Subject: Six-wheeled bomb disposal robot

Hello,

We build special vehicles to order for police and army bomb disposal teams, one customer at a time. We want to offer a remotely driven six-wheeled robot with an arm and a claw, so that nobody has to walk up to a suspect object. We expect to sell 20 a year.

It should lift 75 kg close in and 30 kg at 1.5 m from the arm's turning axis. It must grip bags up to 250 mm wide, pick things up off the floor, and get its claw to a ledge 2.5 m up. Corridors are often too narrow to turn the vehicle, so the arm must also work to either side. The operator needs to see the road, the scene and the claw.

It drives at 4.5 km/h on the level, climbs a 25 degree bank, and copes with one wheel on a 130 mm kerb. It goes through 800 mm doors. Ready for travel it must fit a van space 2.2 m long and 1.4 m high, and weigh no more than 300 kg.

The supply is 24 V, charged on board, with an hour's work between charges. We charge indoors, so the battery space must be ventilated to IEC 62485-2. The robot works in rain, to IP55. One stop button must halt all motion and make the tool circuits safe. Our customers' tool leads have two-pole M12 plugs, three at a time. Their accessory lead has a four-pole MIL-DTL-5015 plug, shell size 20. A damaged wheel should be replaceable from an ordinary dealer's stock.

We are a small sheet metal and machine shop. Twenty a year will not pay for dedicated tooling, and we have one fitter for assembly. Parts and labour should stay under 60,000 euros each.

Regards

**Design reasoning**

**1. Kerbs: let the end axles rock**

A rigid frame with one wheel on a 130 mm kerb lifts other wheels off the ground. I let the front and rear axles rock 15 degrees each way about a lengthwise trunnion. With wheels 600 mm apart, one can stand 600 × sin 15° = 155 mm above its partner. Springs or locks would steady the hull, but they add parts that one fitter must set, so the axles stay passive.

The price is the hull's footing. It stands on a diamond formed by the two trunnions and the middle wheels. The diamond's edge is 540 × 300 / 618 = 262 mm from the turret's axis.

**2. Six equal drives inside an 800 mm door**

One motor a side would need chains that follow the rocking axles. I give each wheel its own motor instead. At 257 kg the 25 degree bank takes 257 × 9.81 × sin 25° × 0.21 / 6 = 37 N m a wheel, plus rolling resistance. The gearmotor gives 65 N m.

Each gearmotor is 194 mm long and 102 mm across. Two fit back to back in a 120 mm square steel axle tube, and the width over the tyres is 705 mm. The middle pair uses the same unit, bolted to the hull: under a limit of 60,000 euros, one batch of 120 a year costs less than two kinds.

Two 6206 bearings, 42 mm apart, carry each shaft. If one wheel takes half of the robot and a 75 kg load, 1.63 kN, the outer bearing sees 1.63 × 80 / 42 = 3.1 kN. Its static rating is about 11 kN. Rims are 2.50-8 trailer rims on four studs at 101.6 mm, with 4.00-8 tyres, both dealers' stock.

**3. Working sideways without turning the vehicle**

Turning on the spot, the tyres alone sweep a circle of √(1,500² + 705²) = 1,657 mm, too wide for many corridors. So the arm stands on a turret that turns 220 degrees each way on a sealed 300 mm slewing ring.

A self-locking 300:1 worm gearmotor and a 5:1 gear pair give 0.52 × 300 × 0.4 × 5 = 310 N m, rated at 300. On a 10 degree slope, 30 kg at 1.5 m and the arm's own weight need about 115 N m.

**4. A 2.5 m ledge from a 2.2 m van space**

The lower arm is 675 mm long and folds back over the hull, which keeps the robot 1.92 m long for travel. The boom runs forward, with 1,330 mm from elbow to wrist. At best the wrist then stands 505 + 588 + 1,293 = 2,386 mm high, which misses the ledge with the claw level.

A fixed boom 390 mm longer would reach it, but with the arm folded it would hold the 75 kg at least 1.18 m from the turret's axis. Slewed to the worst side by mistake, that tips with 736 × (1.18 − 0.262) = 676 N m, against about 550 from hull, wheels and turret. A telescope of 390 mm keeps heavy loads close and lifts the wrist to 2,765 mm with the claw level.

**5. Muscles: oil for the arm, screws for the wrist**

The elbow's heaviest case is 75 kg at the claw's base with the arm folded and the claw level. That load hangs 1.59 m ahead of the elbow: 736 × 1.59 = 1,170 N m, plus about 210 for boom and wrist. A geared motor for 1,380 N m would ride on the arm. A hydraulic cylinder can stand on the turret instead, and one 450 W pump serves shoulder, elbow and telescope.

- **Elbow:** 40 mm bore at 105 bar gives 13.2 kN, on a shortest lever of 119 mm about 1,570 N m, rated at 1,550.
- **Elbow rod:** 135 bar relief limits its push to 17 kN. Even if all 1,010 mm between the pins were 22 mm rod, it would buckle at about 23 kN.
- **Shoulder:** the 20 mm rod side at 140 bar gives 13.2 kN on 88 mm, or 1,160 N m. In the folded case it holds about 200.
- **Holding:** valves on the cylinders lock them if a hose fails.

The wrist needs 736 × 0.259 = 191 N m, plus about 14 for itself. A 6 kN screw actuator on a shortest lever of 42 mm gives 250. A gearbox on the wrist's axis would swing further but put its weight at the boom's end. With the push rod, the claw rises only 23.5 degrees above the boom's line.

**6. A boom full of slots**

The outer boom is 80 × 80 × 4 mm 6061-T6 tube. It is stressed most at the 32 mm slot for the elbow's rod, with a section modulus of about 21,700 mm³. The 75 kg case bends it there with about 1,140 N m, which makes 53 MPa.

The inner 60 × 60 × 4 mm tube slides on acetal pads and buttons. The wrist actuator needs a 39 mm slot in its floor, which would leave it weak in twist, so a welded 8 mm plate closes the section again.

**7. A claw that grips 30 kg**

The 6 kN jaw screw pulls both fingers on 26 mm levers. At the tip pads each finger presses with 3,000 × 26 / 277 = 280 N. At a friction of 0.7 the pair holds 390 N, against 294 N for 30 kg. The 75 kg load must hang from the claw's base. Nobody may walk up to a suspect object to sling it there, so a steel bow under the base takes a 400 mm sling with a hook, which comes with the robot (not modelled yet) and is fitted before it drives out. From the bow to the fingertips it is √(327² + 39²) = 329 mm, so the hook reaches 71 mm past them: they steer it under a handle or strap, then let go. The bow is folded from 6 mm plate, 18 mm wide. It hangs from two screws 82 mm apart, so in its middle the load bends it with at most 736 × 82 / 4 = 15,100 N mm, which makes 140 MPa. Whether heavy loads without a handle or strap matter is a question for the buyer.

This actuator is built to order, and 6 kN is optimistic for 35 mm diameter. A stock unit of 2.7 kN would hold only about 18 kg at the tips. Wet pads hold less still, so the tips may carry only what a wet pull test shows them to hold with a margin; anything heavier goes on the hook.

**8. Current, stop and moving wires**

- Two sealed 12 V, 55 Ah batteries lie under lids at the hull's ends, with a charging socket in the rear wall.
- Six wheels at 20 A draw 120 A, under the 150 A main fuse. Turret and slewing make it 156 A, so the controls must keep the arm still at full drive (not in the model yet).
- The stop button opens the contactor. The tool circuits' key switch hangs on the same switched rail, so they disarm too.
- A slip ring with 40 A ways carries the turret's 28 A.
- A conduit loops round the elbow, and an energy chain follows the telescope.
- Four identical drive boards serve wheels and turret, so one spare covers all.

**Making twenty a year**

- **Hull, lids and covers:** laser-cut, folded and welded 5052. The tub is 5 mm; the end walls are 12 mm, to take the trunnion housings' threads.
- **Axles and lower arm:** S355 tube and plate, welded. The arm's bores are reamed after welding.
- **Wheel units:** turned aluminium carriers, 42CrMo4 shafts and C45 hubs.
- **Turret:** a 30 mm milled base with bolted cheeks, lugs and cylinder feet. Their dowel holes are reamed together, which spares a large machined housing, but the pieces stay a matched set.
- **Chain ends:** printed PA12, since their curved wire ways would otherwise need a mould or awkward milling.
- **Bought:** motors, slewing ring, hydraulics, screw actuators, cameras, radio, sling with hook, rims and tyres.

**Assembly and service**

1. Weld and paint the hull, axles and arm. Ream the turret set before painting.
2. Build the wheel units on the bench, then fit them and the rocking axles.
3. Install boards, slewing motor, switchgear and batteries.
4. Build the turret with its deck, plug in the slip ring and lower it onto two dowels.
5. Shim and pin the lower arm, then the boom with its telescope.
6. Fit wrist, claw, covers and cameras, then lids and road wheels. Bleed and test.

A road wheel comes off with four nuts. The batteries lie under latched lids.

**Check against the brief**

- **75 kg close in:** met on level ground for loads with a handle or strap, with the claw tilted down and the sling on its bow. Steering the hook under them is to be tested, and loads with neither are missed. Slewed to the worst side with the claw 50 degrees down, it tips with 736 × (0.956 − 0.262) = 511 N m, against about 550 from the 215 kg below the arm. A swinging load could use up that small margin, and with the claw level, at 1.18 − 0.39 + 0.259 = 1.049 m, it is gone (579 N m). So the computer keeps anything over 40 kg within 15 degrees of straight ahead, and lifts no such load outside them. The arm then stands at least 46 degrees from the line square to the diamond's edge, and 75 kg tips with at most 736 × (1.049 × cos 46° − 0.262) = 343 N m. Even to the worst side, 40 kg tips with only 392 × (1.049 − 0.262) = 309 N m.
- **30 kg at 1.5 m:** arm met on level ground (294 × 2.04 = 600 N m at the elbow, against 1,170 for 75 kg); grip to be tested with the jaw actuator, and missed with the stock one, which leaves the hook. Slewed and at full reach it carries far less, so the computer limits the load's moment.
- **250 mm bags:** opening met, the tip pads open to 277 mm at their narrower end. At 250 mm they slope 22 degrees and tend to push the bag out, so grip is to be tested; if it slips, the pads must swivel.
- **Floor:** met. With the wrist 562 mm up, the fingers reach 580 mm.
- **2.5 m ledge:** met, 2.76 m.
- **Either side:** met for movement, 220 degrees each way; the load is limited there, as above. 75 kg there is missed: it needs outriggers, if the buyer wants it.
- **Three views:** met, but one picture at a time.
- **4.5 km/h:** to be tested. It is 4.0 at rated torque; the motor's curve must show 57 rpm at the wheel on the level.
- **25 degree bank:** torque met; tyre grip to be tested.
- **130 mm kerb:** axle travel met for the end wheels, 155 mm. The hull then leans 6 to 7 degrees, until a middle wheel touches; a middle wheel on the kerb leans it 12 to 13 degrees and lifts an end axle. Tipping must be worked out for both, then driving over it tested.
- **800 mm door:** met, 705 mm.
- **Van space:** met, 1.92 m long and 1.23 m high.
- **300 kg:** met on estimate. My budget was 230 kg and the parts add up to about 257 kg; to be weighed.
- **24 V, charged on board:** met with an outside charger; whether it must ride along is to be asked.
- **One hour:** to be tested. At the one-hour rate 55 Ah yields about 33, so first add up whether the work averages under 33 A.
- **IEC 62485-2:** vent area met, 10.6 cm² in and out against 7.4. Isolator, stop switch, breakers and motors stand inside its spark distance, for six-cell batteries 28.8 × ∛6 × ∛8 × ∛55 = 398 mm, so they must be sealed or moved out of it.
- **IP55:** to be tested.
- **Stop button:** met by the circuit; the operator's console and its own stop have yet to be modelled.
- **Tool and accessory plugs:** met, three two-pole M12 sockets and one four-pole MS3102, shell 20.
- **Dealer's wheels:** met.
- **20 a year without dedicated tooling:** met for moulds and dies; one reaming jig is needed, for the dowels that set the slewing gears' centres.
- **60,000 euros:** not costed; quotes and the one fitter's hours must be added up before release. Passive axles, repeated wheel units and boards, trailer rims and folded sheet serve it.

design.py (build123d, millimetres) builds the pieces and their assembly, and ends with product, the parts list, where each made piece names the folder of its shop programs. Its other words: bodies: what moves as one, the first standing still; joins: how the copies of a body hold; joints: a tree, each at 0 in the pose drawn; stops: copies that meet at the end of a range; loops: pins that close a linkage; couples: gears, screws, belts and cables; rolls: how it runs on the floor; order: each copy with the way it comes from, and how far; show: about six seconds of the product at work; along: threaded on before the wire is fixed; yearly: how many are made in a year; spec: the ratings, loads, sizes and flows of such a product; drives: what moves each axis; tools: tool points with their payload; harnesses: wires and cables with their ends, holds and runs, cut to length; tolerances: datums, sizes and fits that matter, by piece. Part 1 of 6:

FILE: design.py
"""Six-wheeled bomb disposal robot: six wheel motors, two rocking axles, a turret, a hydraulic arm and a claw."""
import math

from build123d import *


# Wheels; a wheel unit's z runs outward from the vehicle's middle
TYRE_R, TRACK_HALF, AXLE_PITCH, LUGS = 210, 300, 540, 16
RIM_SEAT_D, RIM_FLANGE_D = 203, 230  # rim 2.50-8
STUD_CIRCLE, HUB_PILOT_D, HUB_BACK, HUB_FACE, HUB_END = 101.6, 58, 281, 291, 317  # 4 inch trailer pattern
CARRIER_FACE, CARRIER_FLANGE, CARRIER_STEP, CARRIER_SPIGOT_D, CARRIER_CIRCLE = 212, 10, 228, 104, 158
MOTOR_D, MOTOR_CIRCLE, BRAKE_D = 102, 92, 60
BRAKE_BACK, MOTOR_BACK, GEARBOX_BACK, MOTOR_FACE = 6, 32, 118, 200
WHEEL_BEARINGS, WHEEL_BEARING_W = (212, 254), 16  # 6206
STUB_END, DRIVE_KEY_Z, DRIVE_KEY_L, HUB_KEY_Z, HUB_KEY_L, KEY_FLOOR = 162, 182, 36, 298, 32, 8.5

# Hull
HULL_END, HULL_HALF, HULL_FLOOR, HULL_KNEE, HULL_TOP, HULL_LEAN = 390, 200, 140, 305, 405, 20
TUB_T, TUB_BEND, END_T, FRAME_TOP, FRAME_HALF, DECK_TOP = 5, 6, 12, 415, 164, 427
HATCH_X, HATCH_HALF, LID_X, LID_SKIRT = (176, 372), 146, (168, 392), 377
LID_HORN_X, LID_HORN_Z = 290, 308  # the skirt runs down to a point at the hull's end
LATCH_X, LATCH_Z, LATCH_SLANT, LATCH_REACH, LATCH_HOLES = 285, 316, 25, 88, [(0, 0), (14, 0)]
SHELF_Z, BATTERY_X, BATTERY_Z, BATTERY_TOP = (262, 272), 249, 148, 356
STOP_X, STOP_Z, STRAP_Y = 235, 266, 134
ISOLATOR_AT, STOP_BUTTON_AT, CHARGER_AT = (112, 335), (-100, 372), (-148, 340)  # on the rear wall
VENT_D, AIR_INLETS, AIR_OUTLETS = 32, [(-163, 260), (163, 260)], [(-30, 379), (30, 379)]  # on the front wall below the batteries' tops, on the rear wall above them
BUTTON_PANEL, BUTTON_HOLE_D, BUTTON_RECESS_D, LID_HOOK_Y = 4, 22.5, 44, 112

# Rocking axles
ROCK_Z, AXLE_SIDE, AXLE_WALL, AXLE_HALF, ROCK = 212, 120, 4, 204, 15
TRUNNION_D, HOUSING_X, HOUSING_CIRCLE, ROCK_STOP_R = 50, (378, 457), 106, 130
ROCK_PIN_D, BUFFER_D = 25, 40  # 3.5 kN when one wheel carries the axle
DRIVE_CAMERA_Y, DRIVE_CAMERA_Z = -122, 354

# Turret
BASE_Z = (436, 466)
BASE_HALF, POD_IN, CHEEK_Y, POD_X, POD_TOP = 130, 28, (90, 100), (-73, 180), 568
POD_LAP = 10
PEDESTAL_X, PEDESTAL_Y, PEDESTAL_TOP = (80, 180), (-90, -30), 624
RING_OUTER_CIRCLE, RING_INNER_CIRCLE, RING_PILOT_D = 275, 195, 169.94
SLEW_MODULE, SLEW_TEETH, PINION_TEETH, BACKLASH, GEAR_Z = 2.5, 90, 18, 0.12, (368, 388)
PINION_X = SLEW_MODULE * (SLEW_TEETH + PINION_TEETH) / 2
PINION_TOP = GEAR_Z[1] - 2  # its teeth run clear under the slewing ring
RING_D, RING_TOP, RING_BOTTOM = 300, 417, 392  # the outer ring, let into the deck
SLIP_RING_Z, ROTOR_FLANGE_T, STRAP_T, FEED_HOLE_AT = (356, 426), 5, 2, (-34, -54)
FOOT_HALF, FOOT_GAP, FOOT_FLOOR, FOOT_HIGH = 23, 18.4, -18, 24  # clevises of the two cylinders
LUG_SCREW_HALF, LUG_DOWEL_HALF, LUG_HOLE_Z, LUG_DOWEL_D, LUG_DOWEL_L = 8, 21, sum(BASE_Z) / 2, 10, 30  # the dowels carry each shoulder lug's shear and moment, the screws hold it on
LUG_DOWEL_Y = BASE_HALF + 10 - LUG_DOWEL_L
SHOULDER_FOOT, ELBOW_FOOT = [(x, BASE_Z[1] + FOOT_HIGH) for x in (-116, 216)]
SHOULDER_STROKE, ELBOW_STROKE, OVERRUN = 264, 390, 0.5
SHOULDER_ROD_D, ELBOW_ROD_D = 20, 22  # ISO 3320
SHOULDER_NECK, ELBOW_NECK, RAM_CAP, RAM_PISTON, RAM_GLAND = 26, 18, 16, 30, 36  # from the pin to the barrel, and what the barrel holds besides its stroke
RAM_PORTS, RAM_PORT_Z, RAM_LEAD_AT = [(114, -9), (114, 9)], 56, (76, 0, 50)  # on the holding valves

# Lower arm; its x runs from the elbow to the shoulder, which is the origin
SHOULDER_AT, ARM_LENGTH, ARM_ANGLE = (44, 505), 675, 30.5
MEMBER_W, MEMBER_H, MEMBER_WALL, MEMBER_PAST, MEMBER_BEND = 25, 50, 3, 25, 100
ARM_WIDE, ARM_NARROW, CRANK = 116.5, 56.5, (215, 616)  # the members' centre lines, and where they bend
ARM_ROD_AT, BRIDGE_X, BRIDGE_Z, ELBOW_RANGE = (-565, -78), (-605, -545), (-58, 2), (0, 110)
PIVOT_D, ROD_PIN_D, PIN_PLAY, BOSS_PROUD = 20, 16, 0.04, 0.3
ARM_SHIM_T = 2  # packs of 0 to 4, chosen on fitting to take up the welded arm's width
GUARD_X, GUARD_HALF, GUARD_SIDE, GUARD_DEPTH, GUARD_SCREW_X = (-500, -255), 62, 124, 160, (-275, -305, -375, -475)
LOOM_D, CONDUIT_D, BOOT_NOSE_R, BOOT_NOSE = 21.8, 11.4, 40, 50
BOOT_AT, BOOT_LENGTH, BOOT_HOLES = (-387, -88, -60), 70, [(-376, -93), (-352, -93)]

# Boom; its origin is the elbow
BOOM_ANGLE, BOOM_X, BOOM_SIDE, BOOM_WALL, BOOM_ROD_X = 3.5, (-66, 1195), 80, 4, 237
INNER_X, INNER_SIDE, WRIST_X = (560, 1348), 60, 1330
TELESCOPE_PINS, TELESCOPE_STROKE, BUTTON_X, PAD_X, PAD_Y, PAD_T = (300, 800), 390, 585, 1170, 26, 5.35
SADDLE_L, SADDLE_GAP = 40, 35
SHIM_T = 0.5  # chosen from 0.1 to 1 on fitting, for 0.15 of play a side
ELBOW_PLATE_Y = 25.9
STOP_BLOCK_AT = TILT_ANCHOR = (1056, -13)
SLOT_HALF, TILT_EYE_HALF, TILT_TAIL = 19.5, 19, -86  # the wrist actuator and its eye pass through the booms' slots
BOXING_T, BOXING_Z, BOXING_SLOPE = 8, 8, 6  # the plate over the wrist actuator, 2 mm clear of its swing
ROOF_TIE_X, TIE_HOLE_D = (950, 1030), 30  # the first tie is reached through a hole in the floor, the second through the slot
CHAIN_Y, CHAIN_ENDS, CHAIN_BORE, STROKE_SOCKET_X = 22.5, [(564, 25.5), (519, -30.5)], 5.4, 328  # the telescope's energy chain
SENSOR_WIRES_D = 2.2
COVER_SEAM, REAR_COVER_TOP, TOP_COVER_TOP, COVER_SCREW_Z = 337, 82, 68, 30
COVER_LAP, BOND = 6, 0.1  # the rear cover lies on the tail cap and the bulkhead, on a film of sealant
COVER_PLAY = 0.5  # both stand this far inside the boom's width, so that the folded cover passes; sealant fills the seam
REAR_SCREW_X, TOP_SCREW_X = (36, 136, 236, 314), tuple(range(384, 1185, 100))
PANEL_X, SOCKET_PITCH = 1028, 61
HEAD_X, WHIP_X, BEACON_X, MAST_AT = 258, 447, 24, (-36, 6)
RADIO_BOX_X, RADIO_BOX_H = (-68, 78), 43
EYE_X, RAIL_X, RAIL_SCREW_X, MOUNT_X = (738, 1005), (175, 950), (200, 440, 680, 925), (360, 860)
RAIL_STAY_X, HEAD_STAY_HOLES = 404, [(233, 69), (320, 69)]
SPARE_SCREWS, SPARE_HOLES = [(394, -10), (403, -23), (731, -26), (750, -12), (769, -26), (887, 9), (998, -26)], [(646, 4), (950, -6), (1118, 11)]  # for tool brackets

# Wrist and claw; x runs along the tool from the wrist's pivot
WRIST_ANGLE, WRIST_LEVER, WRIST_IN, WRIST_T, WRIST_HALF_H, WRIST_END = 46.5, (37, -70), 41.3, 6, 38, 233
WRIST_PIN_FLOAT = 0.8  # the washer seats on the pin's end, clear of plates of the thickest stock
BLOCK_X, BLOCK_T, SPINDLE_D, ROLL_GEAR_X = (104, 233), 16, 45, (146, 206)
CLAW_X, CLAW_BLOCK_T, CLAW_END, FINGER_H = 243, 16, 365, 26
BOW_T, BOW_X, BOW_LEG, BOW_DROP = 6, (244, 262), 27, 42  # the sling's bow under the claw's base
FINGER_PIVOT, FINGER_LEVER, FINGER_LENGTH = (288, 38), 26, 292
JAW_SHUT, JAW_OPEN = -5.3, 24.7
FINGER_FACETS, FINGER_PAD = [(FINGER_LENGTH, -8, 1), (262, -8, 2), (232, 5, 4), (192, -6, 2), (165, 4, 4), (138, -4, 2)], (24, 3)  # flat tip, hook and vee

# Camera head
TILT_AT, TILT_ANGLE, CRADLE_TOP = (-6, 96), 9, 54
ZOOM_Y, LAMP_Y = 22, -38

# Boards: length and width
BOARD_T, STANDOFF = 1.6, 8
DRIVE_BOARD, VALVE_BOARD, BOOM_BOARD, FIRING_BOARD = (120, 84), (128, 80), (200, 64), (170, 44)
MOTOR_SOCKET, PUMP_SOCKET, WRIST_SOCKET = (0, 4), (-6, -24), (89.5, 0)
CAN = ["+24V_LIVE", "GND", "CANH", "CANL"]
VIDEO = {line: [f"VID_{line}_P", f"VID_{line}_N"] for line in ("DRIVE", "HEAD", "CLAW", "OUT")}  # a pair for each camera, and one to the sender
BUS = [*CAN, *VIDEO["DRIVE"]]
HULL_BUS = [*BUS, "+24V_BRAKES"]
VALVES = [f"{ram}_{end}" for ram in ("SHOULDER", "ELBOW", "TELESCOPE") for end in ("OUT", "IN")]
DRIVE_PINS = {"J1": ["GND", "+24V"], "J2": ["MOT_A1", "MOT_A2", "MOT_B1", "MOT_B2"],
              "J3": [net for m in "AB" for net in ("+24V_BRAKES", f"BRAKE_{m}", "+3V3", "GND", f"ENC_{m}1", f"ENC_{m}2")], "J4": HULL_BUS, "J5": HULL_BUS,
              "J6": [*CAN[:2], "STOP", "COIL", "STOP", "STOP", "+24V_BRAKES", "PRECHARGE"]}
VALVE_PINS = {"J1": ["GND", "+24V"], "J2": BUS, "J3": ["PUMP", "+24V"], "J4": [*VALVES, "+24V_VALVES"], "J5": CAN, "J6": ["GND", "+24V_BOOM"], "J7": BUS,
              **{ref: ["+3V3", "GND", f"POT_{ram}", f"BAR_{ram}_1", f"BAR_{ram}_2"] for ref, ram in (("J8", "SHOULDER"), ("J9", "ELBOW"))}}
FIRING_PINS = {"J1": [*CAN, "+24V_ARMED"], "J2": [f"TOOL_{k}_{pole}" for k in (1, 2, 3) for pole in (1, 2)]}
BOOM_PINS = {"J1": ["GND", "+24V"], "J2": BUS, "J3": ["WRIST_1", "WRIST_2", "ROLL_1", "ROLL_2", "JAWS_1", "JAWS_2", "+3V3", "POT_WRIST", "GND", "+24V_CLAW", "GND", *VIDEO["CLAW"]],
             "J4": ["PAN_1", "PAN_2", "TILT_1", "TILT_2", "+3V3", "POT_PAN", "POT_TILT", "GND"], "J5": ["+24V_HEAD", *CAN[1:], *VIDEO["HEAD"]],
             "J6": [*CAN, CAN[0], "BEACON", "+24V_SIDE", "GND", "+24V_KEY", "+24V_KEYED"], "J7": FIRING_PINS["J1"], "J8": [*CAN[:2], *VIDEO["OUT"]], "J9": ["+3V3", "POT_TELESCOPE", "GND"]}

# Sockets of the bought units
SOCKET_SIZES = {"Mega-Fit 2x1": (13, 7.6, 11), "Micro-Fit 2x2": (7.2, 7.2, 6), "Micro-Fit 2x3": (10.2, 7.2, 6), "JST XH 3": (10.1, 6, 5), "JST XH 6": (17.6, 6, 5),
                "XT60": (15, 7.4, 8), "XT90": (20.5, 9.4, 10)}
WHEEL_SOCKETS = [("Mega-Fit 2x1", (11, 40)), ("JST XH 6", (-11, 40))]
SLEW_SOCKETS, SLEW_SOCKET_X = [("Mega-Fit 2x1", (102, 318)), ("JST XH 6", (76, 318))], 112
FUSE_BOX_SOCKETS = [*[(plug, (16, 18 * k - 30)) for k, plug in enumerate(("XT60", "XT90", "XT90", "XT60", "XT90"))], ("Micro-Fit 2x2", (16, 57)), ("XT60", (-16, 34))]
SLIP_RING_SOCKETS = [("XT60", (0, 22)), ("Micro-Fit 2x3", (0, -22))]

PITCH = {3: 0.5, 4: 0.7, 5: 0.8, 6: 1, 8: 1.25, 10: 1.5, 12: 1.75, 16: 2}  # ISO 261 coarse
CLEAR = {3: 3.4, 4: 4.5, 5: 5.5, 6: 6.6, 8: 9, 10: 11}  # ISO 273 medium
CUT, KEEP = Mode.SUBTRACT, Mode.INTERSECT


# ---------------------------------------------------------------- features
# A feature runs along an axis from a to b. Its points are (y, z) for "x", (x, z) for "y" and (x, y) for "z".

def sin(a):
    return math.sin(math.radians(a))


def cos(a):
    return math.cos(math.radians(a))


def spot(axis, p, level):
    return Vector({"x": (level, p[0], p[1]), "y": (p[0], level, p[1]), "z": (p[0], p[1], level)}[axis])


def circle(d, count, start=0, at=(0, 0)):
    return [(at[0] + d / 2 * cos(start + 360 * k / count), at[1] + d / 2 * sin(start + 360 * k / count)) for k in range(count)]


def grid(us, vs):
    return [(u, v) for u in us for v in vs]


def both(v, at=0):
    return at - v, at + v


def rect(us, vs, r=0):
    return [(us[0], vs[0], r), (us[1], vs[0], r), (us[1], vs[1], r), (us[0], vs[1], r)]


def mirrored(points, flip=1):
    """Half an outline and its mirror image; flip is the coordinate that changes sign."""
    return points + [tuple(-c if k == flip else c for k, c in enumerate(p)) for p in reversed(points)]


def outline(points, axis, level, closed=True):
    """Lines through the points; a third number rounds that corner."""
    at, corners = [spot(axis, p, level) for p in points], []
    for k, p in enumerate(points):
        if len(p) < 3 or not p[2]:
            corners.append([at[k]])
            continue
        u, v = (at[k - 1] - at[k]).normalized(), (at[(k + 1) % len(at)] - at[k]).normalized()
        half = math.acos(u.dot(v)) / 2
        leg = p[2] / math.tan(half)
        corners.append([at[k] + u * leg, at[k] + (u + v).normalized() * (p[2] / math.sin(half) - p[2]), at[k] + v * leg])
    edges = []
    for here, after in zip(corners, corners[1:] + corners[:closed]):
        if len(here) == 3:
            edges.append(Edge.make_three_point_arc(*here))
        if (after[0] - here[-1]).length > 1e-6:
            edges.append(Edge.make_line(here[-1], after[0]))
    return Wire(edges)


def prism(points, axis, a, b, mode=Mode.ADD):
    extrude(Face(outline(points, axis, min(a, b))), abs(b - a), dir=spot(axis, (0, 0), 1), mode=mode)


def rod(d, axis, points, a, b, mode=Mode.ADD):
    way = spot(axis, (0, 0), 1)
    extrude([Face(Wire.make_circle(d / 2, Plane(spot(axis, p, min(a, b)), z_dir=way))) for p in points], abs(b - a), dir=way, mode=mode)


def holes(d, axis, points, a, b):
    rod(d, axis, points, a, b, CUT)


def turned(profile, axis="z", points=((0, 0),), mode=Mode.ADD):
    """Revolves a profile of (diameter, level); a third number chamfers that corner."""
    at, section = [Vector(p[0] / 2, 0, p[1]) for p in profile], []
    for k, p in enumerate(profile):
        section += [at[k] + (at[n % len(at)] - at[k]).normalized() * p[2] for n in (k - 1, k + 1)] if len(p) > 2 else [at[k]]
    solid = revolve(Face(Wire.make_polygon(section)), Axis.Z, mode=Mode.PRIVATE)
    add([Plane(spot(axis, p, 0), z_dir=spot(axis, (0, 0), 1)) * solid for p in points], mode=mode)


def ring(bore, d, a, b, chamfer=0, axis="z"):
    turned([(bore, a, chamfer), (d, a, chamfer), (d, b, chamfer), (bore, b, chamfer)], axis)


def tapped(d, axis, points, a, b):
    """Blind threads from a to b, drilled three pitches deeper."""
    way, core = math.copysign(1, b - a), d - PITCH[d]
    floor = b + way * 3 * PITCH[d]
    turned([(0, a), (d, a), (d, b), (core, b), (core, floor), (0, floor + way * 0.3 * core)], axis, points, CUT)


def blind_holes(d, axis, points, a, b):
    """Plain holes from a to b, with the drill's cone beyond."""
    turned([(0, a), (d, a), (d, b), (0, b + math.copysign(0.3 * d, b - a))], axis, points, CUT)


def folded(line, t, r, axis, a, b):
    """Sheet of thickness t along a centre line, with inside radius r at each bend."""
    at, sides = [Vector(*p) for p in line], {1: [], -1: []}
    ways = [(q - p).normalized() for p, q in zip(at, at[1:])]
    for p, u, v in zip(at, ways[:1] + ways, ways + ways[-1:]):
        left, turn = Vector(-(u + v).Y, (u + v).X) / (1 + u.dot(v)), u.cross(v).Z
        for side, points in sides.items():
            q = p + left * (side * t / 2)
            points.append((q.X, q.Y, 0 if abs(turn) < 1e-9 else r if turn * side > 0 else r + t))
    prism(sides[1] + sides[-1][::-1], axis, a, b)


def box_tube(us, vs, wall, r, axis, a, b):
    prism(rect(us, vs, r), axis, a, b)
    prism(rect((us[0] + wall, us[1] - wall), (vs[0] + wall, vs[1] - wall), max(r - wall, 0)), axis, a, b, CUT)


def hexagon(flats, axis, a, b, at=(0, 0), mode=Mode.ADD):
    prism(circle(flats / cos(30), 6, 0, at), axis, a, b, mode)


def sockets(plugs, axis, face, inward):
    """Recesses of a bought unit's sockets, for (plug, point)."""
    for plug, (u, v) in plugs:
        wide, high, deep = SOCKET_SIZES[plug]
        prism(rect(both(wide / 2, u), both(high / 2, v)), axis, face, face + inward * deep, CUT)


def slanted_holes(d, frames, points, depth):
    """Holes down into the XY plane of each frame."""
    with Locations(*[f * Pos(*p) for f in frames for p in points]):
        Cylinder(d / 2, 2 * depth, mode=CUT)


def gear(module, teeth, a, b):
    """Involute spur teeth, 20 degrees, one tooth on +x; the hob rounds the roots"""
    pitch_r = module * teeth / 2
    base_r, tip_r, root_r = pitch_r * cos(20), pitch_r + module, pitch_r - 1.25 * module
    involute = lambda r: math.tan(math.acos(min(base_r / r, 1))) - math.acos(min(base_r / r, 1))
    half = lambda r: math.degrees((math.pi * module / 2 - BACKLASH) / (2 * pitch_r) + involute(pitch_r) - involute(r))
    point = lambda r, k, side: Vector(r * cos(360 * k / teeth + side * half(r)), r * sin(360 * k / teeth + side * half(r)), a)
    foot_r, edges = max(base_r, root_r), []
    for k in range(teeth):
        for side in (-1, 1):
            edges.append(Edge.make_three_point_arc(*[point(r, k, side) for r in (foot_r, pitch_r, tip_r)]))
            if foot_r > root_r:
                edges.append(Edge.make_line(point(root_r, k, side), point(foot_r, k, side)))
        edges += [Edge.make_line(point(tip_r, k, -1), point(tip_r, k, 1)), Edge.make_line(point(root_r, k, 1), point(root_r, k + 1, -1))]
    extrude(Face(Wire(edges)), b - a, dir=(0, 0, 1))


# ---------------------------------------------------------------- frames and hole patterns

def flank(z):
    """Half the hull's width on its leaning upper side."""
    return HULL_HALF - (z - HULL_KNEE) * sin(HULL_LEAN) / cos(HULL_LEAN)


def member_y(x):
    """The centre line of an arm member in its cranked length."""
    return ARM_WIDE - (ARM_WIDE - ARM_NARROW) * (-x - CRANK[0]) / (CRANK[1] - CRANK[0])


def boom_floor(elbow, x):
    """A point of the boom's underside in the lower arm's frame, at an angle of the elbow."""
    a = ARM_ANGLE - BOOM_ANGLE + elbow
    return x * cos(a) + BOOM_SIDE / 2 * sin(a) - ARM_LENGTH, x * sin(a) - BOOM_SIDE / 2 * cos(a)


def aimed(start, end):
    """A frame at start whose x points at end, and the distance between them."""
    way = end.position - start.position
    return Pos(start.position) * Rot(0, -math.degrees(math.atan2(way.Z, way.X)), 0), way.length


HERE = Location()
FRONT, REAR = ENDS = [HERE, Rot(0, 0, 180)]
AXLES = [end * Pos(AXLE_PITCH, 0, ROCK_Z) for end in ENDS]
PIVOTS = [end * Pos(0, 0, ROCK_Z) * Rot(0, 90, 0) for end in ENDS]
WHEELS = [Pos(x, 0, TYRE_R) * Rot(0, 0, side) * Rot(90, 0, 0) for x in (AXLE_PITCH, 0, -AXLE_PITCH) for side in (0, 180)]
LATCHES = [end * Pos(s * LATCH_X, -flank(LATCH_Z), LATCH_Z) * Rot(90 - HULL_LEAN, 0, 0) * Rot(0, 0, 90 - s * LATCH_SLANT)
           for end, s in ((FRONT, 1), (REAR, -1), (REAR, 1), (FRONT, -1))]
ARM = Pos(SHOULDER_AT[0], 0, SHOULDER_AT[1]) * Rot(0, ARM_ANGLE, 0)
BOOT = Pos(BOOT_AT) * Rot(0, -ARM_ANGLE, 0)
BOOM = ARM * Pos(-ARM_LENGTH, 0, 0) * Rot(0, BOOM_ANGLE - ARM_ANGLE, 0)
WRIST = BOOM * Pos(WRIST_X, 0, 0) * Rot(0, WRIST_ANGLE, 0)
WRIST_CAMERA = Pos(62, 0, 88) * Rot(0, 8, 0)
HEAD = BOOM * Pos(HEAD_X, 0, REAR_COVER_TOP)
CRADLE = HEAD * Pos(TILT_AT[0], 0, TILT_AT[1]) * Rot(0, TILT_ANGLE, 0)
SHOULDER_RAM, SHOULDER_SPAN = aimed(Pos(spot("y", SHOULDER_FOOT, 0)), ARM * Pos(spot("y", ARM_ROD_AT, 0)))
ELBOW_RAM, ELBOW_SPAN = aimed(Pos(spot("y", ELBOW_FOOT, 0)), BOOM * Pos(BOOM_ROD_X, 0, 0))
TILT_RAM, TILT_SPAN = aimed(BOOM * Pos(spot("y", TILT_ANCHOR, 0)), WRIST * Pos(spot("y", WRIST_LEVER, 0)))
COVER_LEAN, COVER_KNEE = 35, 43
PANEL = Pos(PANEL_X, -40.75, COVER_KNEE) * Rot(90 - COVER_LEAN, 0, 0) * Pos(0, 14.5, 0.75)

CARRIER_HOLES = [(CARRIER_CIRCLE / 2 * cos(a), CARRIER_CIRCLE / 2 * sin(a)) for a in (-26, 20, 72, 108, 160, 206)]
MOTOR_HOLES, STUD_HOLES = circle(MOTOR_CIRCLE, 4, 45), circle(STUD_CIRCLE, 4, 45)
DECK_HOLES = grid(both(150), both(150)) + grid(both(122), both(152))
RING_OUTER_HOLES, RING_INNER_HOLES = circle(RING_OUTER_CIRCLE, 12, 15), circle(RING_INNER_CIRCLE, 12)
SLEW_FOOT_HOLES, SLEW_FOOT_DOWELS, DECK_DOWELS = grid((88, 110), both(48)), grid([99], both(48)), [(136, 151), (-136, -151)]
SLIP_RING_FRAME, ROTOR_HOLES, STATOR_HOLES, STRAP_HOLES = Rot(0, 0, 135), circle(78, 3, 100), grid(both(20), [0]), circle(RING_OUTER_CIRCLE, 2)
AXLE_LID_HOLES = grid(both(43.5), (-170, -57, 57, 170))
FACE_PLATE_Y, FACE_PLATE_HOLES = 96, grid(both(78), both(40))
AXLE_WINDOW, TRUNNION_HOLE = (both(32), both(150), 12), 40
ROD_SLOT, CABLE_SLOT = ((BOOM_ROD_X - 80, BOOM_ROD_X + 100), both(16), 8), ((558, 616), both(7, CHAIN_Y), 4)
CHAIN_NOTCH, CHAIN_NOTCH_Z = ((INNER_X[0] - 20, CABLE_SLOT[0][1]), (15, 50), 6), 17
CHAIN_HOLE, ANCHOR_HOLE, SHOE_HOLES = [(552, CHAIN_Y)], [(622, CHAIN_Y - 7)], grid((568, 580), [-21.5])
SADDLE_HOLES = grid(both(13, BUTTON_X), both(19))
OUTER_SLOT = ((1060, BOOM_X[1] + 20), both(SLOT_HALF), 8)
INNER_SLOT = [(995, 0, 12), *mirrored([(1040, SLOT_HALF, 60), (INNER_X[1] + 20, SLOT_HALF, 8)])]  # it tapers out just behind the actuator's swing
DRIVE_KEYWAY, HUB_KEYWAY = (both(4), both(DRIVE_KEY_L / 2, DRIVE_KEY_Z), 4), (both(4), both(HUB_KEY_L / 2, HUB_KEY_Z), 4)  # DIN 6885
SPINDLE_KEYWAY = (both(16, sum(ROLL_GEAR_X) / 2), both(4), 4)
STALK_HOLES, STALK_BORE = grid(both(13), [0]), 17  # the camera's plug passes
ISOLATOR_HOLES = grid(both(24), both(24))
ISOLATOR_STUDS, CONTACTOR_STUDS, FUSE_BOX_STUDS = grid([0], both(13)), grid([0], both(12)), grid([-16], both(55)) + [(16, -55)]
MAIN_FUSE_STUDS = grid([0], (0, -28))
FUSE_BOX_AT, FUSE_BOX_HOLES = (-112, 45), grid([0], both(74))
CONTACTOR_AT, CONTACTOR_HOLES = (-108, -90), grid(both(27), [0])
CHEEK_SCREW_X, LUG_HOLES = (-60, 20, 75, 125), grid(both(LUG_SCREW_HALF, SHOULDER_AT[0]), [LUG_HOLE_Z])
CHEEK_DOWEL_X, LUG_DOWELS, CHEEK_TIES = (-25, 100), grid(both(LUG_DOWEL_HALF, SHOULDER_AT[0]), [LUG_HOLE_Z]), [(POD_X[0] + 5, POD_TOP - 30), (103, 555)]
FOOT_HOLES, FOOT_DOWELS = grid(both(14), both(16)), grid([0], both(16))
PACK_HOLES, VALVE_HOLES, FILLER_AT = grid((32, 62), [40]), grid((35, 65), [58]), (161, 74)
PEDESTAL_HOLES, COMPUTER_HOLES = grid((125, 160), [-60]), grid((30, 66), both(20, -60))
GLAND_PLATE_SCREW, POD_SCREW_X = (POD_X[0] + 5, -38), (-40, 60)
PUMP_COVER_HOLES = grid((-55, 0, 105, 160), [sum(CHEEK_Y) / 2])
TAIL_HOLES, ELBOW_PLATE_HOLES = grid(both(ELBOW_PLATE_Y), (-25, 5)), grid((100, 145), both(ELBOW_PLATE_Y))
RADIO_BOX_HOLES, RADIO_HOLES = grid((-60, 70), both(30)), grid([-36], (-14, 24))
HEAD_HOLES, SIDE_SOCKET_HOLES = circle(54, 4, 45), grid(both(14.7), both(14.7))
PAD_HOLES, EYE_HOLES, MOUNT_HOLES = grid(both(12), [0]), grid(both(11), both(23)), grid(both(40), both(16))  # clear of the slide buttons' track
RAIL_HOLES, RAIL_STAY_HOLES = grid(RAIL_SCREW_X, [-28]), grid([RAIL_STAY_X], both(28))
BLOCK_MID = (BLOCK_X[0] + BLOCK_T / 2, BLOCK_X[1] - BLOCK_T / 2)
WRIST_SIDE_HOLES, ROLL_HOLES = grid(BLOCK_MID, both(26)), grid((156, 196), [-29])
WRIST_TOP_HOLES, SLIP_RING_HOLE, ROTOR_SCREW_AT = grid(BLOCK_MID, both(20)), [(80, 0)], (99.3, 0)
BRACKET_HOLES, CAMERA_FOOT_HOLES, HOOD_HOLES = grid((135, 165), both(17)), grid((60, 100), [-10]), grid((25, 95), [0])
SPINDLE_HOLES, CLAW_HOLES = grid(both(29), both(6)), grid([CLAW_X + CLAW_BLOCK_T / 2], (-41, -18, 18, 41))
CRADLE_HOLES, ZOOM_HOLES, LAMP_HOLES = circle(24, 2), grid((45, 65), [ZOOM_Y]), grid((-42, -22), [LAMP_Y + 6])


def board_holes(size):
    return grid(both(size[0] / 2 - 5), both(size[1] / 2 - 5))


SHELF_BOARDS = [Pos(6, -98, SHELF_Z[1]) * Rot(0, 0, 180), Pos(6, 98, SHELF_Z[1])]
WALL_BOARD_Z, TIE_POST_Z, TIE_POST_H, TIE_MOUNT_H = 322, 262, 38, 4.5
WALL_BOARD = Plane((HULL_END - END_T, 0, WALL_BOARD_Z), x_dir=(0, -1, 0), z_dir=(-1, 0, 0)).location
POD_BOARD_AT = (8, 518)
POD_BOARD = Plane(spot("y", POD_BOARD_AT, -CHEEK_Y[0]), x_dir=(-1, 0, 0), z_dir=(0, 1, 0)).location
BOOM_BOARD_X, FIRING_BOARD_X, MOTOR_GROMMET_AT = 125, 815, (56, -12)


# ---------------------------------------------------------------- standard parts

HEADS = {"ISO4762": {3: (5.5, 3), 4: (7, 4), 5: (8.5, 5), 6: (10, 6), 8: (13, 8), 10: (16, 10)},
         "ISO7380": {3: (5.7, 1.65), 4: (7.6, 2.2), 5: (9.5, 2.75), 6: (10.5, 3.3), 8: (14, 4.4)},
         "ISO4017": {5: (8, 3.5), 8: (13, 5.3), 10: (16, 6.4)}}


def make_screw(standard):
    kind, size = standard.split()
    d, length = map(int, size[1:].split("x"))
    across, high = HEADS[kind][d] if kind in HEADS else (d, 0)
    with BuildPart() as p:
        turned([(0, -length), (d, -length, 0.5), (d, 0), (0, 0)])
        if kind == "ISO4017":
            hexagon(across, "z", 0, high)
        else:
            if kind == "ISO4762":
                turned([(0, 0), (across, 0), (across, high, d / 10), (0, high)])
            elif kind == "ISO7380":
                turned([(0, 0), (across, 0), (across, 0.2 * high), (0.8 * across, 0.65 * high), (0.5 * across, high), (0, high)])
            hexagon(d * (0.7 if high else 0.5), "z", high - 0.35 * d, high, mode=CUT)
    return p.part


def make_nut(d, flats, high, collar=0):
    with BuildPart() as p:
        hexagon(flats, "z", 0, high)
        turned([(0, 0), (flats, 0), (1.2 * flats, 0.08 * flats), (1.2 * flats, high - 0.08 * flats), (flats, high), (0, high)], mode=KEEP)
        if collar:
            turned([(0, high), (0.94 * flats, high), (0.8 * flats, high + collar), (0, high + collar)])
        holes(d, "z", [(0, 0)], 0, high + collar)
    return p.part


def make_ring(bore, d, wide, chamfer=0):
    with BuildPart() as p:
        ring(bore, d, 0, wide, chamfer)
    return p.part


def make_outer_ring(bore, land, d, wide):
    """A ball bearing's outer ring, with its balls and seals set back from its faces."""
    with BuildPart() as p:
        turned([(bore, 0.6), (land, 0.6), (land, 0), (d, 0, 0.6), (d, wide, 0.6), (land, wide), (land, wide - 0.6), (bore, wide - 0.6)])
    return p.part


def make_lock_nut(bore, face, d, wide):
    with BuildPart() as p:  # DIN 981
        turned([(bore, 0), (face, 0), (d, 2), (d, wide), (bore, wide)])
        with PolarLocations(d / 2, 4):
            Box(5, 6, 2 * wide, mode=CUT)
    return p.part


def make_key(wide, high, length):
    with BuildPart() as p:  # DIN 6885 A
        with BuildSketch():
            SlotOverall(length, wide)
        extrude(amount=high)
    return p.part


def make_dowel(d, a, b, chamfer):
    with BuildPart() as p:
        turned([(0, a), (d, a, chamfer), (d, b, chamfer), (0, b)])
    return p.part


def make_circlip(bore, d, t, gap):
    with BuildPart() as p:
        ring(bore, d, 0, t)
        prism(rect((0, d), both(gap / 2)), "z", 0, t, CUT)
    return p.part


def make_v_ring(seat, wide):
    bore, lip = seat - 1.6, -0.12 * wide  # stretched onto its seat, with the lip pressed against the face
    with BuildPart() as p:
        turned([(bore, 1.5), (seat + 4, 1.5), (seat + 11, lip), (seat + 15, lip), (seat + 15, 1.6), (seat + 8, 3.2), (seat + 13, 3.2), (seat + 13, wide), (bore, wide)])
    return p.part


def make_rivet_nut():  # as set in a 3 mm wall
    with BuildPart() as p:
        turned([(5, -11), (7, -11), (7, -4.5), (9, -4.5), (9, -3), (7, -3), (7, 0), (5, 0)])
    return p.part


def make_clinch_nut():
    with BuildPart() as p:
        turned([(4, -2.2), (5.4, -2.2), (5.4, 0), (7.9, 0), (7.9, 2), (4, 2)])
    return p.part


def make_insert():
    with BuildPart() as p:
        ring(3, 4, -4.5, 0)
    return p.part


def make_standoff():
    with BuildPart() as p:
        hexagon(5.5, "z", 0, STANDOFF)
        rod(3, "z", [(0, 0)], -5, 0)
        holes(3, "z", [(0, 0)], 2, STANDOFF)
    return p.part


def bare_board(size, pegs):
    with BuildPart() as p:
        with BuildSketch():
            RectangleRounded(*size, 3)
            with Locations(*board_holes(size)):
                Circle(1.6, mode=CUT)
            for peg in pegs:
                with Locations(peg):
                    Circle(1.5, mode=CUT)
        extrude(amount=BOARD_T)
    return p.part


def mega_fit_pegs(socket, half):
    return grid(both(half, socket[0]), [socket[1] - 3.2])


def make_drive_board():
    return bare_board(DRIVE_BOARD, mega_fit_pegs(MOTOR_SOCKET, 8))


def make_valve_board():
    return bare_board(VALVE_BOARD, mega_fit_pegs(PUMP_SOCKET, 6.2))


def make_boom_board():
    return bare_board(BOOM_BOARD, grid([WRIST_SOCKET[0] + 5.8], both(8.35)))


def make_firing_board():
    return bare_board(FIRING_BOARD, [])


# ---------------------------------------------------------------- wheel unit

def make_tyre():
    with BuildPart() as lug:
        prism([(-180, -12), (-TYRE_R, -12), (-TYRE_R, 5), (-206, 23), (-195, 48), (-190, 52.5), (-165, 52.5), (-150, 43)], "y", -20, 60)
        prism([(-9, -5), (-1, -9), (37, 24, 50), (50, 56), (29, 56), (20, 29, 40)], "x", -215, -140, KEEP)
    with BuildPart() as p:
        seat, flange = RIM_SEAT_D / 2 - 2.2, RIM_FLANGE_D / 2  # the beads are tight on the rim
        revolve(Face(outline(mirrored([(seat, 32), (flange + 1, 32), (flange + 1, 39), (160, 55, 42), (196, 30, 26)]), "y", 0)), Axis.Z)
        add([Rot(0, 0, 180 * k / LUGS) * Rot(180 * (k % 2), 0, 0) * lug.part for k in range(2 * LUGS)])
        revolve(Face(outline(mirrored([(seat - 2, 25), (122, 28), (156, 41), (178, 32), (187, 16)]), "y", 0)), Axis.Z, mode=CUT)
    return p.part


NUT_CONE = [(13, -2 * cos(30) / sin(30)), (17, 0)]  # 60 degree seat of a trailer rim


def make_rim():
    disc = HUB_FACE - TRACK_HALF
    with BuildPart() as p:
        turned(mirrored([(170, 10), (186, 13), (190, 18), (RIM_SEAT_D, 20), (RIM_SEAT_D, 32), (222, 32), (RIM_FLANGE_D, 36), (RIM_FLANGE_D, 40), (224, 40),
                         (220, 34), (204, 34), (199, 31), (199, 22), (187, 20), (182, 14.5), (166, 12)]))
        turned([(HUB_PILOT_D + 0.3, disc), (167, disc), (167, disc + 16), (161, disc + 16), (159, disc + 6), (152, disc + 3), (HUB_PILOT_D + 0.3, disc + 3)])
        with BuildSketch(Plane.XY.offset(disc + 3)):  # pressed ribs between the studs
            with PolarLocations(0, 4):
                add(Face(outline([(44, -10, 6), (68, -28, 6), (74, 0, 60), (68, 28, 6), (44, 10, 6)], "z", 0)))
        extrude(amount=6, taper=35)
        turned([(0, disc + 3), (32, disc + 3), (24, disc + 6), (0, disc + 6)], "z", STUD_HOLES)
        turned([(0, disc), (13, disc), *[(d, disc + 6 + z) for d, z in NUT_CONE], (0, disc + 6)], "z", STUD_HOLES, CUT)
        rod(13, "z", [(88, 0)], 12, 17)
        holes(8, "z", [(88, 0)], 8, 18)
    return p.part


def make_wheel_nut():
    with BuildPart() as p:
        hexagon(17, "z", NUT_CONE[0][1], 11)
        turned([(10, NUT_CONE[0][1]), *NUT_CONE, (20, 2), (20, 10), (16, 11), (10, 11)], mode=KEEP)
    return p.part


def make_tyre_valve():
    with BuildPart() as p:
        turned([(0, 9), (8, 9, 0.5), (8, 17), (11, 17), (11, 19), (7, 27), (9, 27), (9, 36, 1), (0, 36)])
    return p.part


def make_wheel_hub():
    with BuildPart() as p:
        turned([(25, HUB_BACK, 0.8), (126, HUB_BACK, 1), (126, HUB_FACE, 1), (HUB_PILOT_D, HUB_FACE), (HUB_PILOT_D, HUB_END, 2), (25, HUB_END, 0.5)])
        prism(rect((0, 15.8), both(4)), "z", HUB_BACK, HUB_END, CUT)  # DIN 6885, 8 x 7
        holes(10, "z", STUD_HOLES, HUB_BACK, HUB_FACE)
    return p.part


def make_hub_shaft():
    with BuildPart() as p:
        turned([(0, STUB_END), (24.98, STUB_END, 1), (24.98, 202), (30, 202, 1), (30, 209.5), (27.6, 209.5), (27.6, 212.5),  # M30 x 1.5
                (30.01, 212.5, 0.5), (30.01, 270), (40, 270, 0.5), (40, HUB_BACK, 1),  # k6 seat, seal track
                (24.98, HUB_BACK), (24.98, 315, 0.8), (13, 315), (13, 319), (16, 319), (16, 343, 1.5), (0, 343)])
        for keyway in (DRIVE_KEYWAY, HUB_KEYWAY):
            prism(rect(*keyway), "x", KEY_FLOOR, 13, CUT)
    return p.part


def make_hub_carrier():
    seat_end, back = WHEEL_BEARINGS[1] + WHEEL_BEARING_W, CARRIER_FACE + CARRIER_FLANGE
    with BuildPart() as p:
        turned([(62, MOTOR_FACE, 1), (CARRIER_SPIGOT_D - 0.4, MOTOR_FACE, 1), (CARRIER_SPIGOT_D - 0.4, CARRIER_FACE), (178, CARRIER_FACE, 1), (178, back, 1),
                (110, back), (110, CARRIER_STEP), (80, CARRIER_STEP, 1), (80, 279, 2), (52, 279, 1), (52, seat_end), (62, seat_end)])
        holes(CLEAR[8], "z", CARRIER_HOLES, CARRIER_FACE, back)
        holes(CLEAR[5], "z", MOTOR_HOLES, MOTOR_FACE, CARRIER_STEP)
    return p.part


def make_inner_spacer():
    return make_ring(30.2, 38, WHEEL_BEARINGS[1] - WHEEL_BEARINGS[0] - WHEEL_BEARING_W, 0.4)


def make_outer_spacer():
    return make_ring(55, 61.9, WHEEL_BEARINGS[1] - WHEEL_BEARINGS[0] - WHEEL_BEARING_W, 0.4)


def make_wheel_motor():  # as wide as the axle allows: encoder and flat brake 26 long, four-pole motor 86, two planetary stages 42, hollow output 40
    with BuildPart() as p:
        turned([(0, BRAKE_BACK), (BRAKE_D, BRAKE_BACK, 3), (BRAKE_D, MOTOR_BACK), (MOTOR_D - 2, MOTOR_BACK, 1), (MOTOR_D - 2, GEARBOX_BACK), (MOTOR_D, GEARBOX_BACK), (MOTOR_D, MOTOR_FACE, 0.5),
                (61.94, MOTOR_FACE), (61.94, WHEEL_BEARINGS[0], 0.5), (54, WHEEL_BEARINGS[0]), (54, MOTOR_FACE), (40.2, MOTOR_FACE), (40.2, STUB_END - 2), (0, STUB_END - 2)])
        holes(5, "z", MOTOR_HOLES, MOTOR_FACE - 14, MOTOR_FACE)
        sockets(WHEEL_SOCKETS, "z", MOTOR_BACK, 1)
    return p.part


def make_wheel_motor_output():
    with BuildPart() as p:
        ring(25, 40, STUB_END - 1.8, MOTOR_FACE, 0.5)
        prism(rect((0, 15.8), both(4)), "z", STUB_END - 2, MOTOR_FACE, CUT)  # DIN 6885, 8 x 7
    return p.part


# ---------------------------------------------------------------- hull

def make_hull_tub():
    half = TUB_T / 2
    knee = HULL_KNEE - half * sin(HULL_LEAN / 2) / cos(HULL_LEAN / 2)
    with BuildPart() as p:
        folded(mirrored([(flank(HULL_TOP) - half * cos(HULL_LEAN), HULL_TOP - half * sin(HULL_LEAN)), (HULL_HALF - half, knee), (HULL_HALF - half, HULL_FLOOR + half)], 0),
               TUB_T, TUB_BEND, "x", -HULL_END, HULL_END)
        holes(CARRIER_SPIGOT_D + 1, "y", [(0, TYRE_R)], -HULL_HALF, HULL_HALF)
        holes(CLEAR[10], "y", grid(both(STOP_X), [STOP_Z]), -HULL_HALF, HULL_HALF)
        slanted_holes(4, LATCHES, LATCH_HOLES, TUB_T + 1)
    return p.part


def end_wall():
    inside, across = HULL_END - END_T, TUB_T / cos(HULL_LEAN)
    knee = HULL_KNEE - TUB_T * sin(HULL_LEAN / 2) / cos(HULL_LEAN / 2)
    gap = 0.2  # root gap of the weld
    prism(mirrored([(flank(HULL_TOP) - across - gap, HULL_TOP), (HULL_HALF - TUB_T - gap, knee, TUB_BEND), (HULL_HALF - TUB_T - gap, HULL_FLOOR + TUB_T, TUB_BEND + 1)], 0), "x", inside, HULL_END)
    holes(76, "x", [(0, ROCK_Z)], inside, HULL_END)
    holes(8, "x", circle(HOUSING_CIRCLE, 6, 0, (0, ROCK_Z)), inside, HULL_END)
    holes(12, "x", BUFFERS, inside, HULL_END)
    tapped(3, "x", [(y, z + WALL_BOARD_Z) for y, z in board_holes(DRIVE_BOARD)], inside, inside + 6.5)
    tapped(4, "x", [(0, TIE_POST_Z)], inside, inside + 7)


BUFFER_ANGLE = ROCK + 2 * math.degrees(math.asin((ROCK_PIN_D + BUFFER_D) / 4 / ROCK_STOP_R))
BUFFERS = grid(both(ROCK_STOP_R * cos(BUFFER_ANGLE)), [ROCK_Z + ROCK_STOP_R * sin(BUFFER_ANGLE)])


def make_front_wall():
    with BuildPart() as p:
        end_wall()
        holes(VENT_D, "x", AIR_INLETS, HULL_END - END_T, HULL_END)  # M32 x 1.5
    return p.part


BUTTON_NOTCH = (both(1.6, STOP_BUTTON_AT[0]), (STOP_BUTTON_AT[1] + 6, STOP_BUTTON_AT[1] + 14), 1.55)

def make_rear_wall():
    with BuildPart() as p:
        end_wall()
        holes(47, "x", [ISOLATOR_AT], HULL_END - END_T, HULL_END)
        holes(4, "x", [(ISOLATOR_AT[0] + y, ISOLATOR_AT[1] + z) for y, z in ISOLATOR_HOLES], HULL_END - END_T, HULL_END)
        holes(BUTTON_RECESS_D, "x", [STOP_BUTTON_AT], HULL_END - END_T, HULL_END - BUTTON_PANEL)
        holes(BUTTON_HOLE_D, "x", [STOP_BUTTON_AT], HULL_END - END_T, HULL_END)  # IEC 60947-5-1, D22, with its key notch
        prism(rect(*BUTTON_NOTCH), "x", HULL_END - END_T, HULL_END, CUT)
        holes(20, "x", [CHARGER_AT], HULL_END - END_T, HULL_END)  # M20 x 1.5
        holes(VENT_D, "x", AIR_OUTLETS, HULL_END - END_T, HULL_END)  # M32 x 1.5
    return p.part


def make_top_frame():
    with BuildPart() as p:
        with BuildSketch(Plane.XY.offset(HULL_TOP)):
            Rectangle(2 * HULL_END, 2 * FRAME_HALF)
            RectangleRounded(304, 304, 70, mode=CUT)
            with Locations(*grid(both(sum(HATCH_X) / 2), [0])):
                RectangleRounded(HATCH_X[1] - HATCH_X[0], 2 * HATCH_HALF, 12, mode=CUT)
            with Locations(*DECK_HOLES):
                Circle(4, mode=CUT)
            with Locations(*DECK_DOWELS):
                Circle(3, mode=CUT)
        extrude(amount=FRAME_TOP - HULL_TOP)
    return p.part


def make_shelf():
    with BuildPart() as p:
        prism(rect((-160, 174), both(HULL_HALF - TUB_T - 0.1)), "z", *SHELF_Z)
        holes(30, "z", [MOTOR_GROMMET_AT], *SHELF_Z)
        holes(6, "z", SLEW_FOOT_DOWELS, *SHELF_Z)  # reamed after welding, from one jig with the deck's dowels: they set the gears' centres
        holes(8, "z", SLEW_FOOT_HOLES, *SHELF_Z)
        holes(5, "z", [(at[0] + x, at[1] + y) for at, some in ((FUSE_BOX_AT, FUSE_BOX_HOLES), (CONTACTOR_AT, CONTACTOR_HOLES)) for x, y in some], *SHELF_Z)
        slanted_holes(3, SHELF_BOARDS, board_holes(DRIVE_BOARD), 11)
    return p.part


def make_hub_pad():
    with BuildPart() as p:
        prism(rect(both(92), (-64, 90), 30), "z", HULL_HALF, CARRIER_FACE)
        holes(CARRIER_SPIGOT_D, "z", [(0, 0)], HULL_HALF, CARRIER_FACE)
        holes(8, "z", CARRIER_HOLES, HULL_HALF, CARRIER_FACE)
    return p.part


def make_deck():
    with BuildPart() as p:
        prism(rect(both(165), both(FRAME_HALF), 6), "z", FRAME_TOP, DECK_TOP)
        holes(223, "z", [(0, 0)], FRAME_TOP, DECK_TOP)
        holes(CLEAR[8], "z", DECK_HOLES + RING_OUTER_HOLES, FRAME_TOP, DECK_TOP)
        holes(RING_D + 0.06, "z", [(0, 0)], FRAME_TOP, RING_TOP)  # pilot for the slewing ring
        holes(6, "z", DECK_DOWELS, FRAME_TOP, DECK_TOP)
    return p.part


def make_hull_lid():
    top, out = FRAME_TOP + 3, 6 / cos(HULL_LEAN)
    (a, b), drop = LID_X, (LID_SKIRT - LID_HORN_Z) / cos(HULL_LEAN)
    with BuildPart() as scrap:
        prism(rect((a - 5, b + 5), (-drop - 5, 15)), "z", -2, 2)
        prism([(a, 20), (a, 0, 10), (LID_HORN_X, 0, 20), (b, -drop, 4), (b, 20)], "z", -2, 2, CUT)
    right = Pos(0, -flank(LID_SKIRT) - out, LID_SKIRT) * Rot(90 - HULL_LEAN, 0, 0) * scrap.part
    with BuildPart() as p:
        folded(mirrored([(flank(LID_HORN_Z) + out, LID_HORN_Z), (flank(top) + out, top)], 0), 2, 3, "x", *LID_X)
        add([right, right.mirror(Plane.XZ)], mode=CUT)
        slanted_holes(5, LATCHES[:2], [(LATCH_REACH, 0)], 10)
    return p.part


def make_lid_rib():  # keeps the lid flat on its gasket; the inner one bears on the hatch's edge against the latches' slant
    with BuildPart() as p:
        prism(rect(both(5), (FRAME_TOP - 8, FRAME_TOP + 2)), "y", *both(HATCH_HALF - 13))
    return p.part


def make_lid_hook():  # the latches draw it under the frame, which holds the lid's inner edge down
    rib = FRAME_TOP - 8
    with BuildPart() as p:
        prism([(5, rib), (-4, rib), (-4, HULL_TOP), (-9, HULL_TOP), (-13, HULL_TOP - 2), (-13, HULL_TOP - 6, 1), (5, HULL_TOP - 6, 3)], "y", -4, 4)
    return p.part


def make_lid_gasket():  # 3 mm, squeezed to 2
    with BuildPart() as p:
        prism(rect((HATCH_X[0] - 8, HATCH_X[1] + 8), both(HATCH_HALF + 8), 20), "z", FRAME_TOP, FRAME_TOP + 3)
        prism(rect(HATCH_X, both(HATCH_HALF), 12), "z", FRAME_TOP, FRAME_TOP + 3, CUT)
    return p.part


def make_latch_keeper():
    with BuildPart() as p:
        turned([(0, 5), (4.8, 5, 0.3), (4.8, 7), (10, 7), (10, 19, 1), (0, 19)])
    return p.part


def make_latch():
    with BuildPart() as p:
        prism(rect((-7, 36), both(13), 4), "z", 0, 3)
        prism([(22, 3), (36, 3), (42, 9), (66, 9), (66, 17, 3), (30, 19, 5), (22, 12)], "y", -11, 11)  # lever
        rod(8, "y", [(29, 11)], -22, 22)
        prism(rect((50, LATCH_REACH + 10), both(10), 9), "z", 10, 14)  # loop
        prism(rect((68, LATCH_REACH + 5), both(5.1), 5), "z", 10, 14, CUT)
        holes(CLEAR[4], "z", LATCH_HOLES, 0, 3)
    return p.part


def make_battery_tray():
    with BuildPart() as p:
        folded(mirrored([(71.7, 21), (71.7, -1.5)], 0), 3, 4, "y", -115, 115)
    return p.part


POSTS = grid([-50], both(85))


def make_battery():  # group 22NF
    high = BATTERY_TOP - BATTERY_Z
    with BuildPart() as p:
        prism(rect(both(69), both(114.5)), "z", 0, high)
        fillet(p.edges(), 4)
        turned([(0, high), (18, high), (18, high + 4), (6, high + 4), (6, high + 16), (0, high + 16)], "z", POSTS)
    return p.part


def make_battery_stop():
    wall = HULL_HALF - TUB_T
    with BuildPart() as p:
        prism(rect(both(12.5), both(12.5)), "y", 116, wall)
        tapped(10, "y", [(0, 0)], wall, wall - 22)
        tapped(6, "z", [(0, STRAP_Y)], 12.5, -0.5)
    return p.part


def make_battery_strap():
    foot = STOP_Z + 13.5
    with BuildPart() as p:
        folded(mirrored([(143, foot), (118, foot), (118, BATTERY_TOP + 5)], 0), 2, 2.5, "x", -15, 15)
        holes(CLEAR[6], "z", grid([0], both(STRAP_Y)), foot - 1, foot + 1)
    return p.part


def make_battery_pad():  # 6 mm, squeezed to 4
    with BuildPart() as p:
        prism(rect(both(15), both(105), 3), "z", BATTERY_TOP - 2, BATTERY_TOP + 4)
    return p.part


def make_isolator():
    with BuildPart() as p:
        prism(rect(both(30), both(30), 6), "z", 0, 4)
        turned([(0, -26), (46, -26, 2), (46, 0), (44, 4), (40, 14), (0, 14)])
        prism(rect(both(20), both(5), 4), "z", 14, 28)
        rod(6, "z", ISOLATOR_STUDS, -40, -26)
        holes(CLEAR[4], "z", ISOLATOR_HOLES, 0, 4)
    return p.part


def make_stop_button():
    with BuildPart() as p:
        turned([(0, -30), (20, -30), (20, -13), (22, -13), (22, 0), (30, 0), (30, 8), (20, 8), (20, 16), (40, 16), (40, 26, 4), (0, 28)])
        prism(rect(both(1.4), (10, 12.6)), "z", -3, 0)  # key
    return p.part


def make_charging_socket():
    with BuildPart() as p:
        hexagon(27, "z", 0, 4)
        turned([(0, -16), (18, -16), (18, -12), (20, -12), (20, 4), (26, 4), (26, 20, 2), (0, 20)])
    return p.part


def make_hull_vent():  # 5.3 cm2 clear, so 10.6 in and 10.6 out, where IEC 62485-2 asks 7.4 for the batteries on boost charge
    with BuildPart() as p:
        turned([(26, -END_T), (VENT_D, -END_T, 0.6), (VENT_D, 0), (50, 0), (50, 28, 2), (0, 28), (0, 26), (46, 26), (46, 3), (29, 3), (29, 19), (26, 19)])
        prism(rect(both(19), (3, 17)), "x", 14.6, 25, CUT)  # the mouth points down
    return p.part


def make_contactor():
    with BuildPart() as p:
        prism(rect(both(34), both(10), 8), "z", 0, 4)
        turned([(0, 0), (42, 0), (42, 46, 2), (0, 46)])
        rod(6, "z", CONTACTOR_STUDS, 46, 58)
        holes(CLEAR[5], "z", CONTACTOR_HOLES, 0, 4)
    return p.part
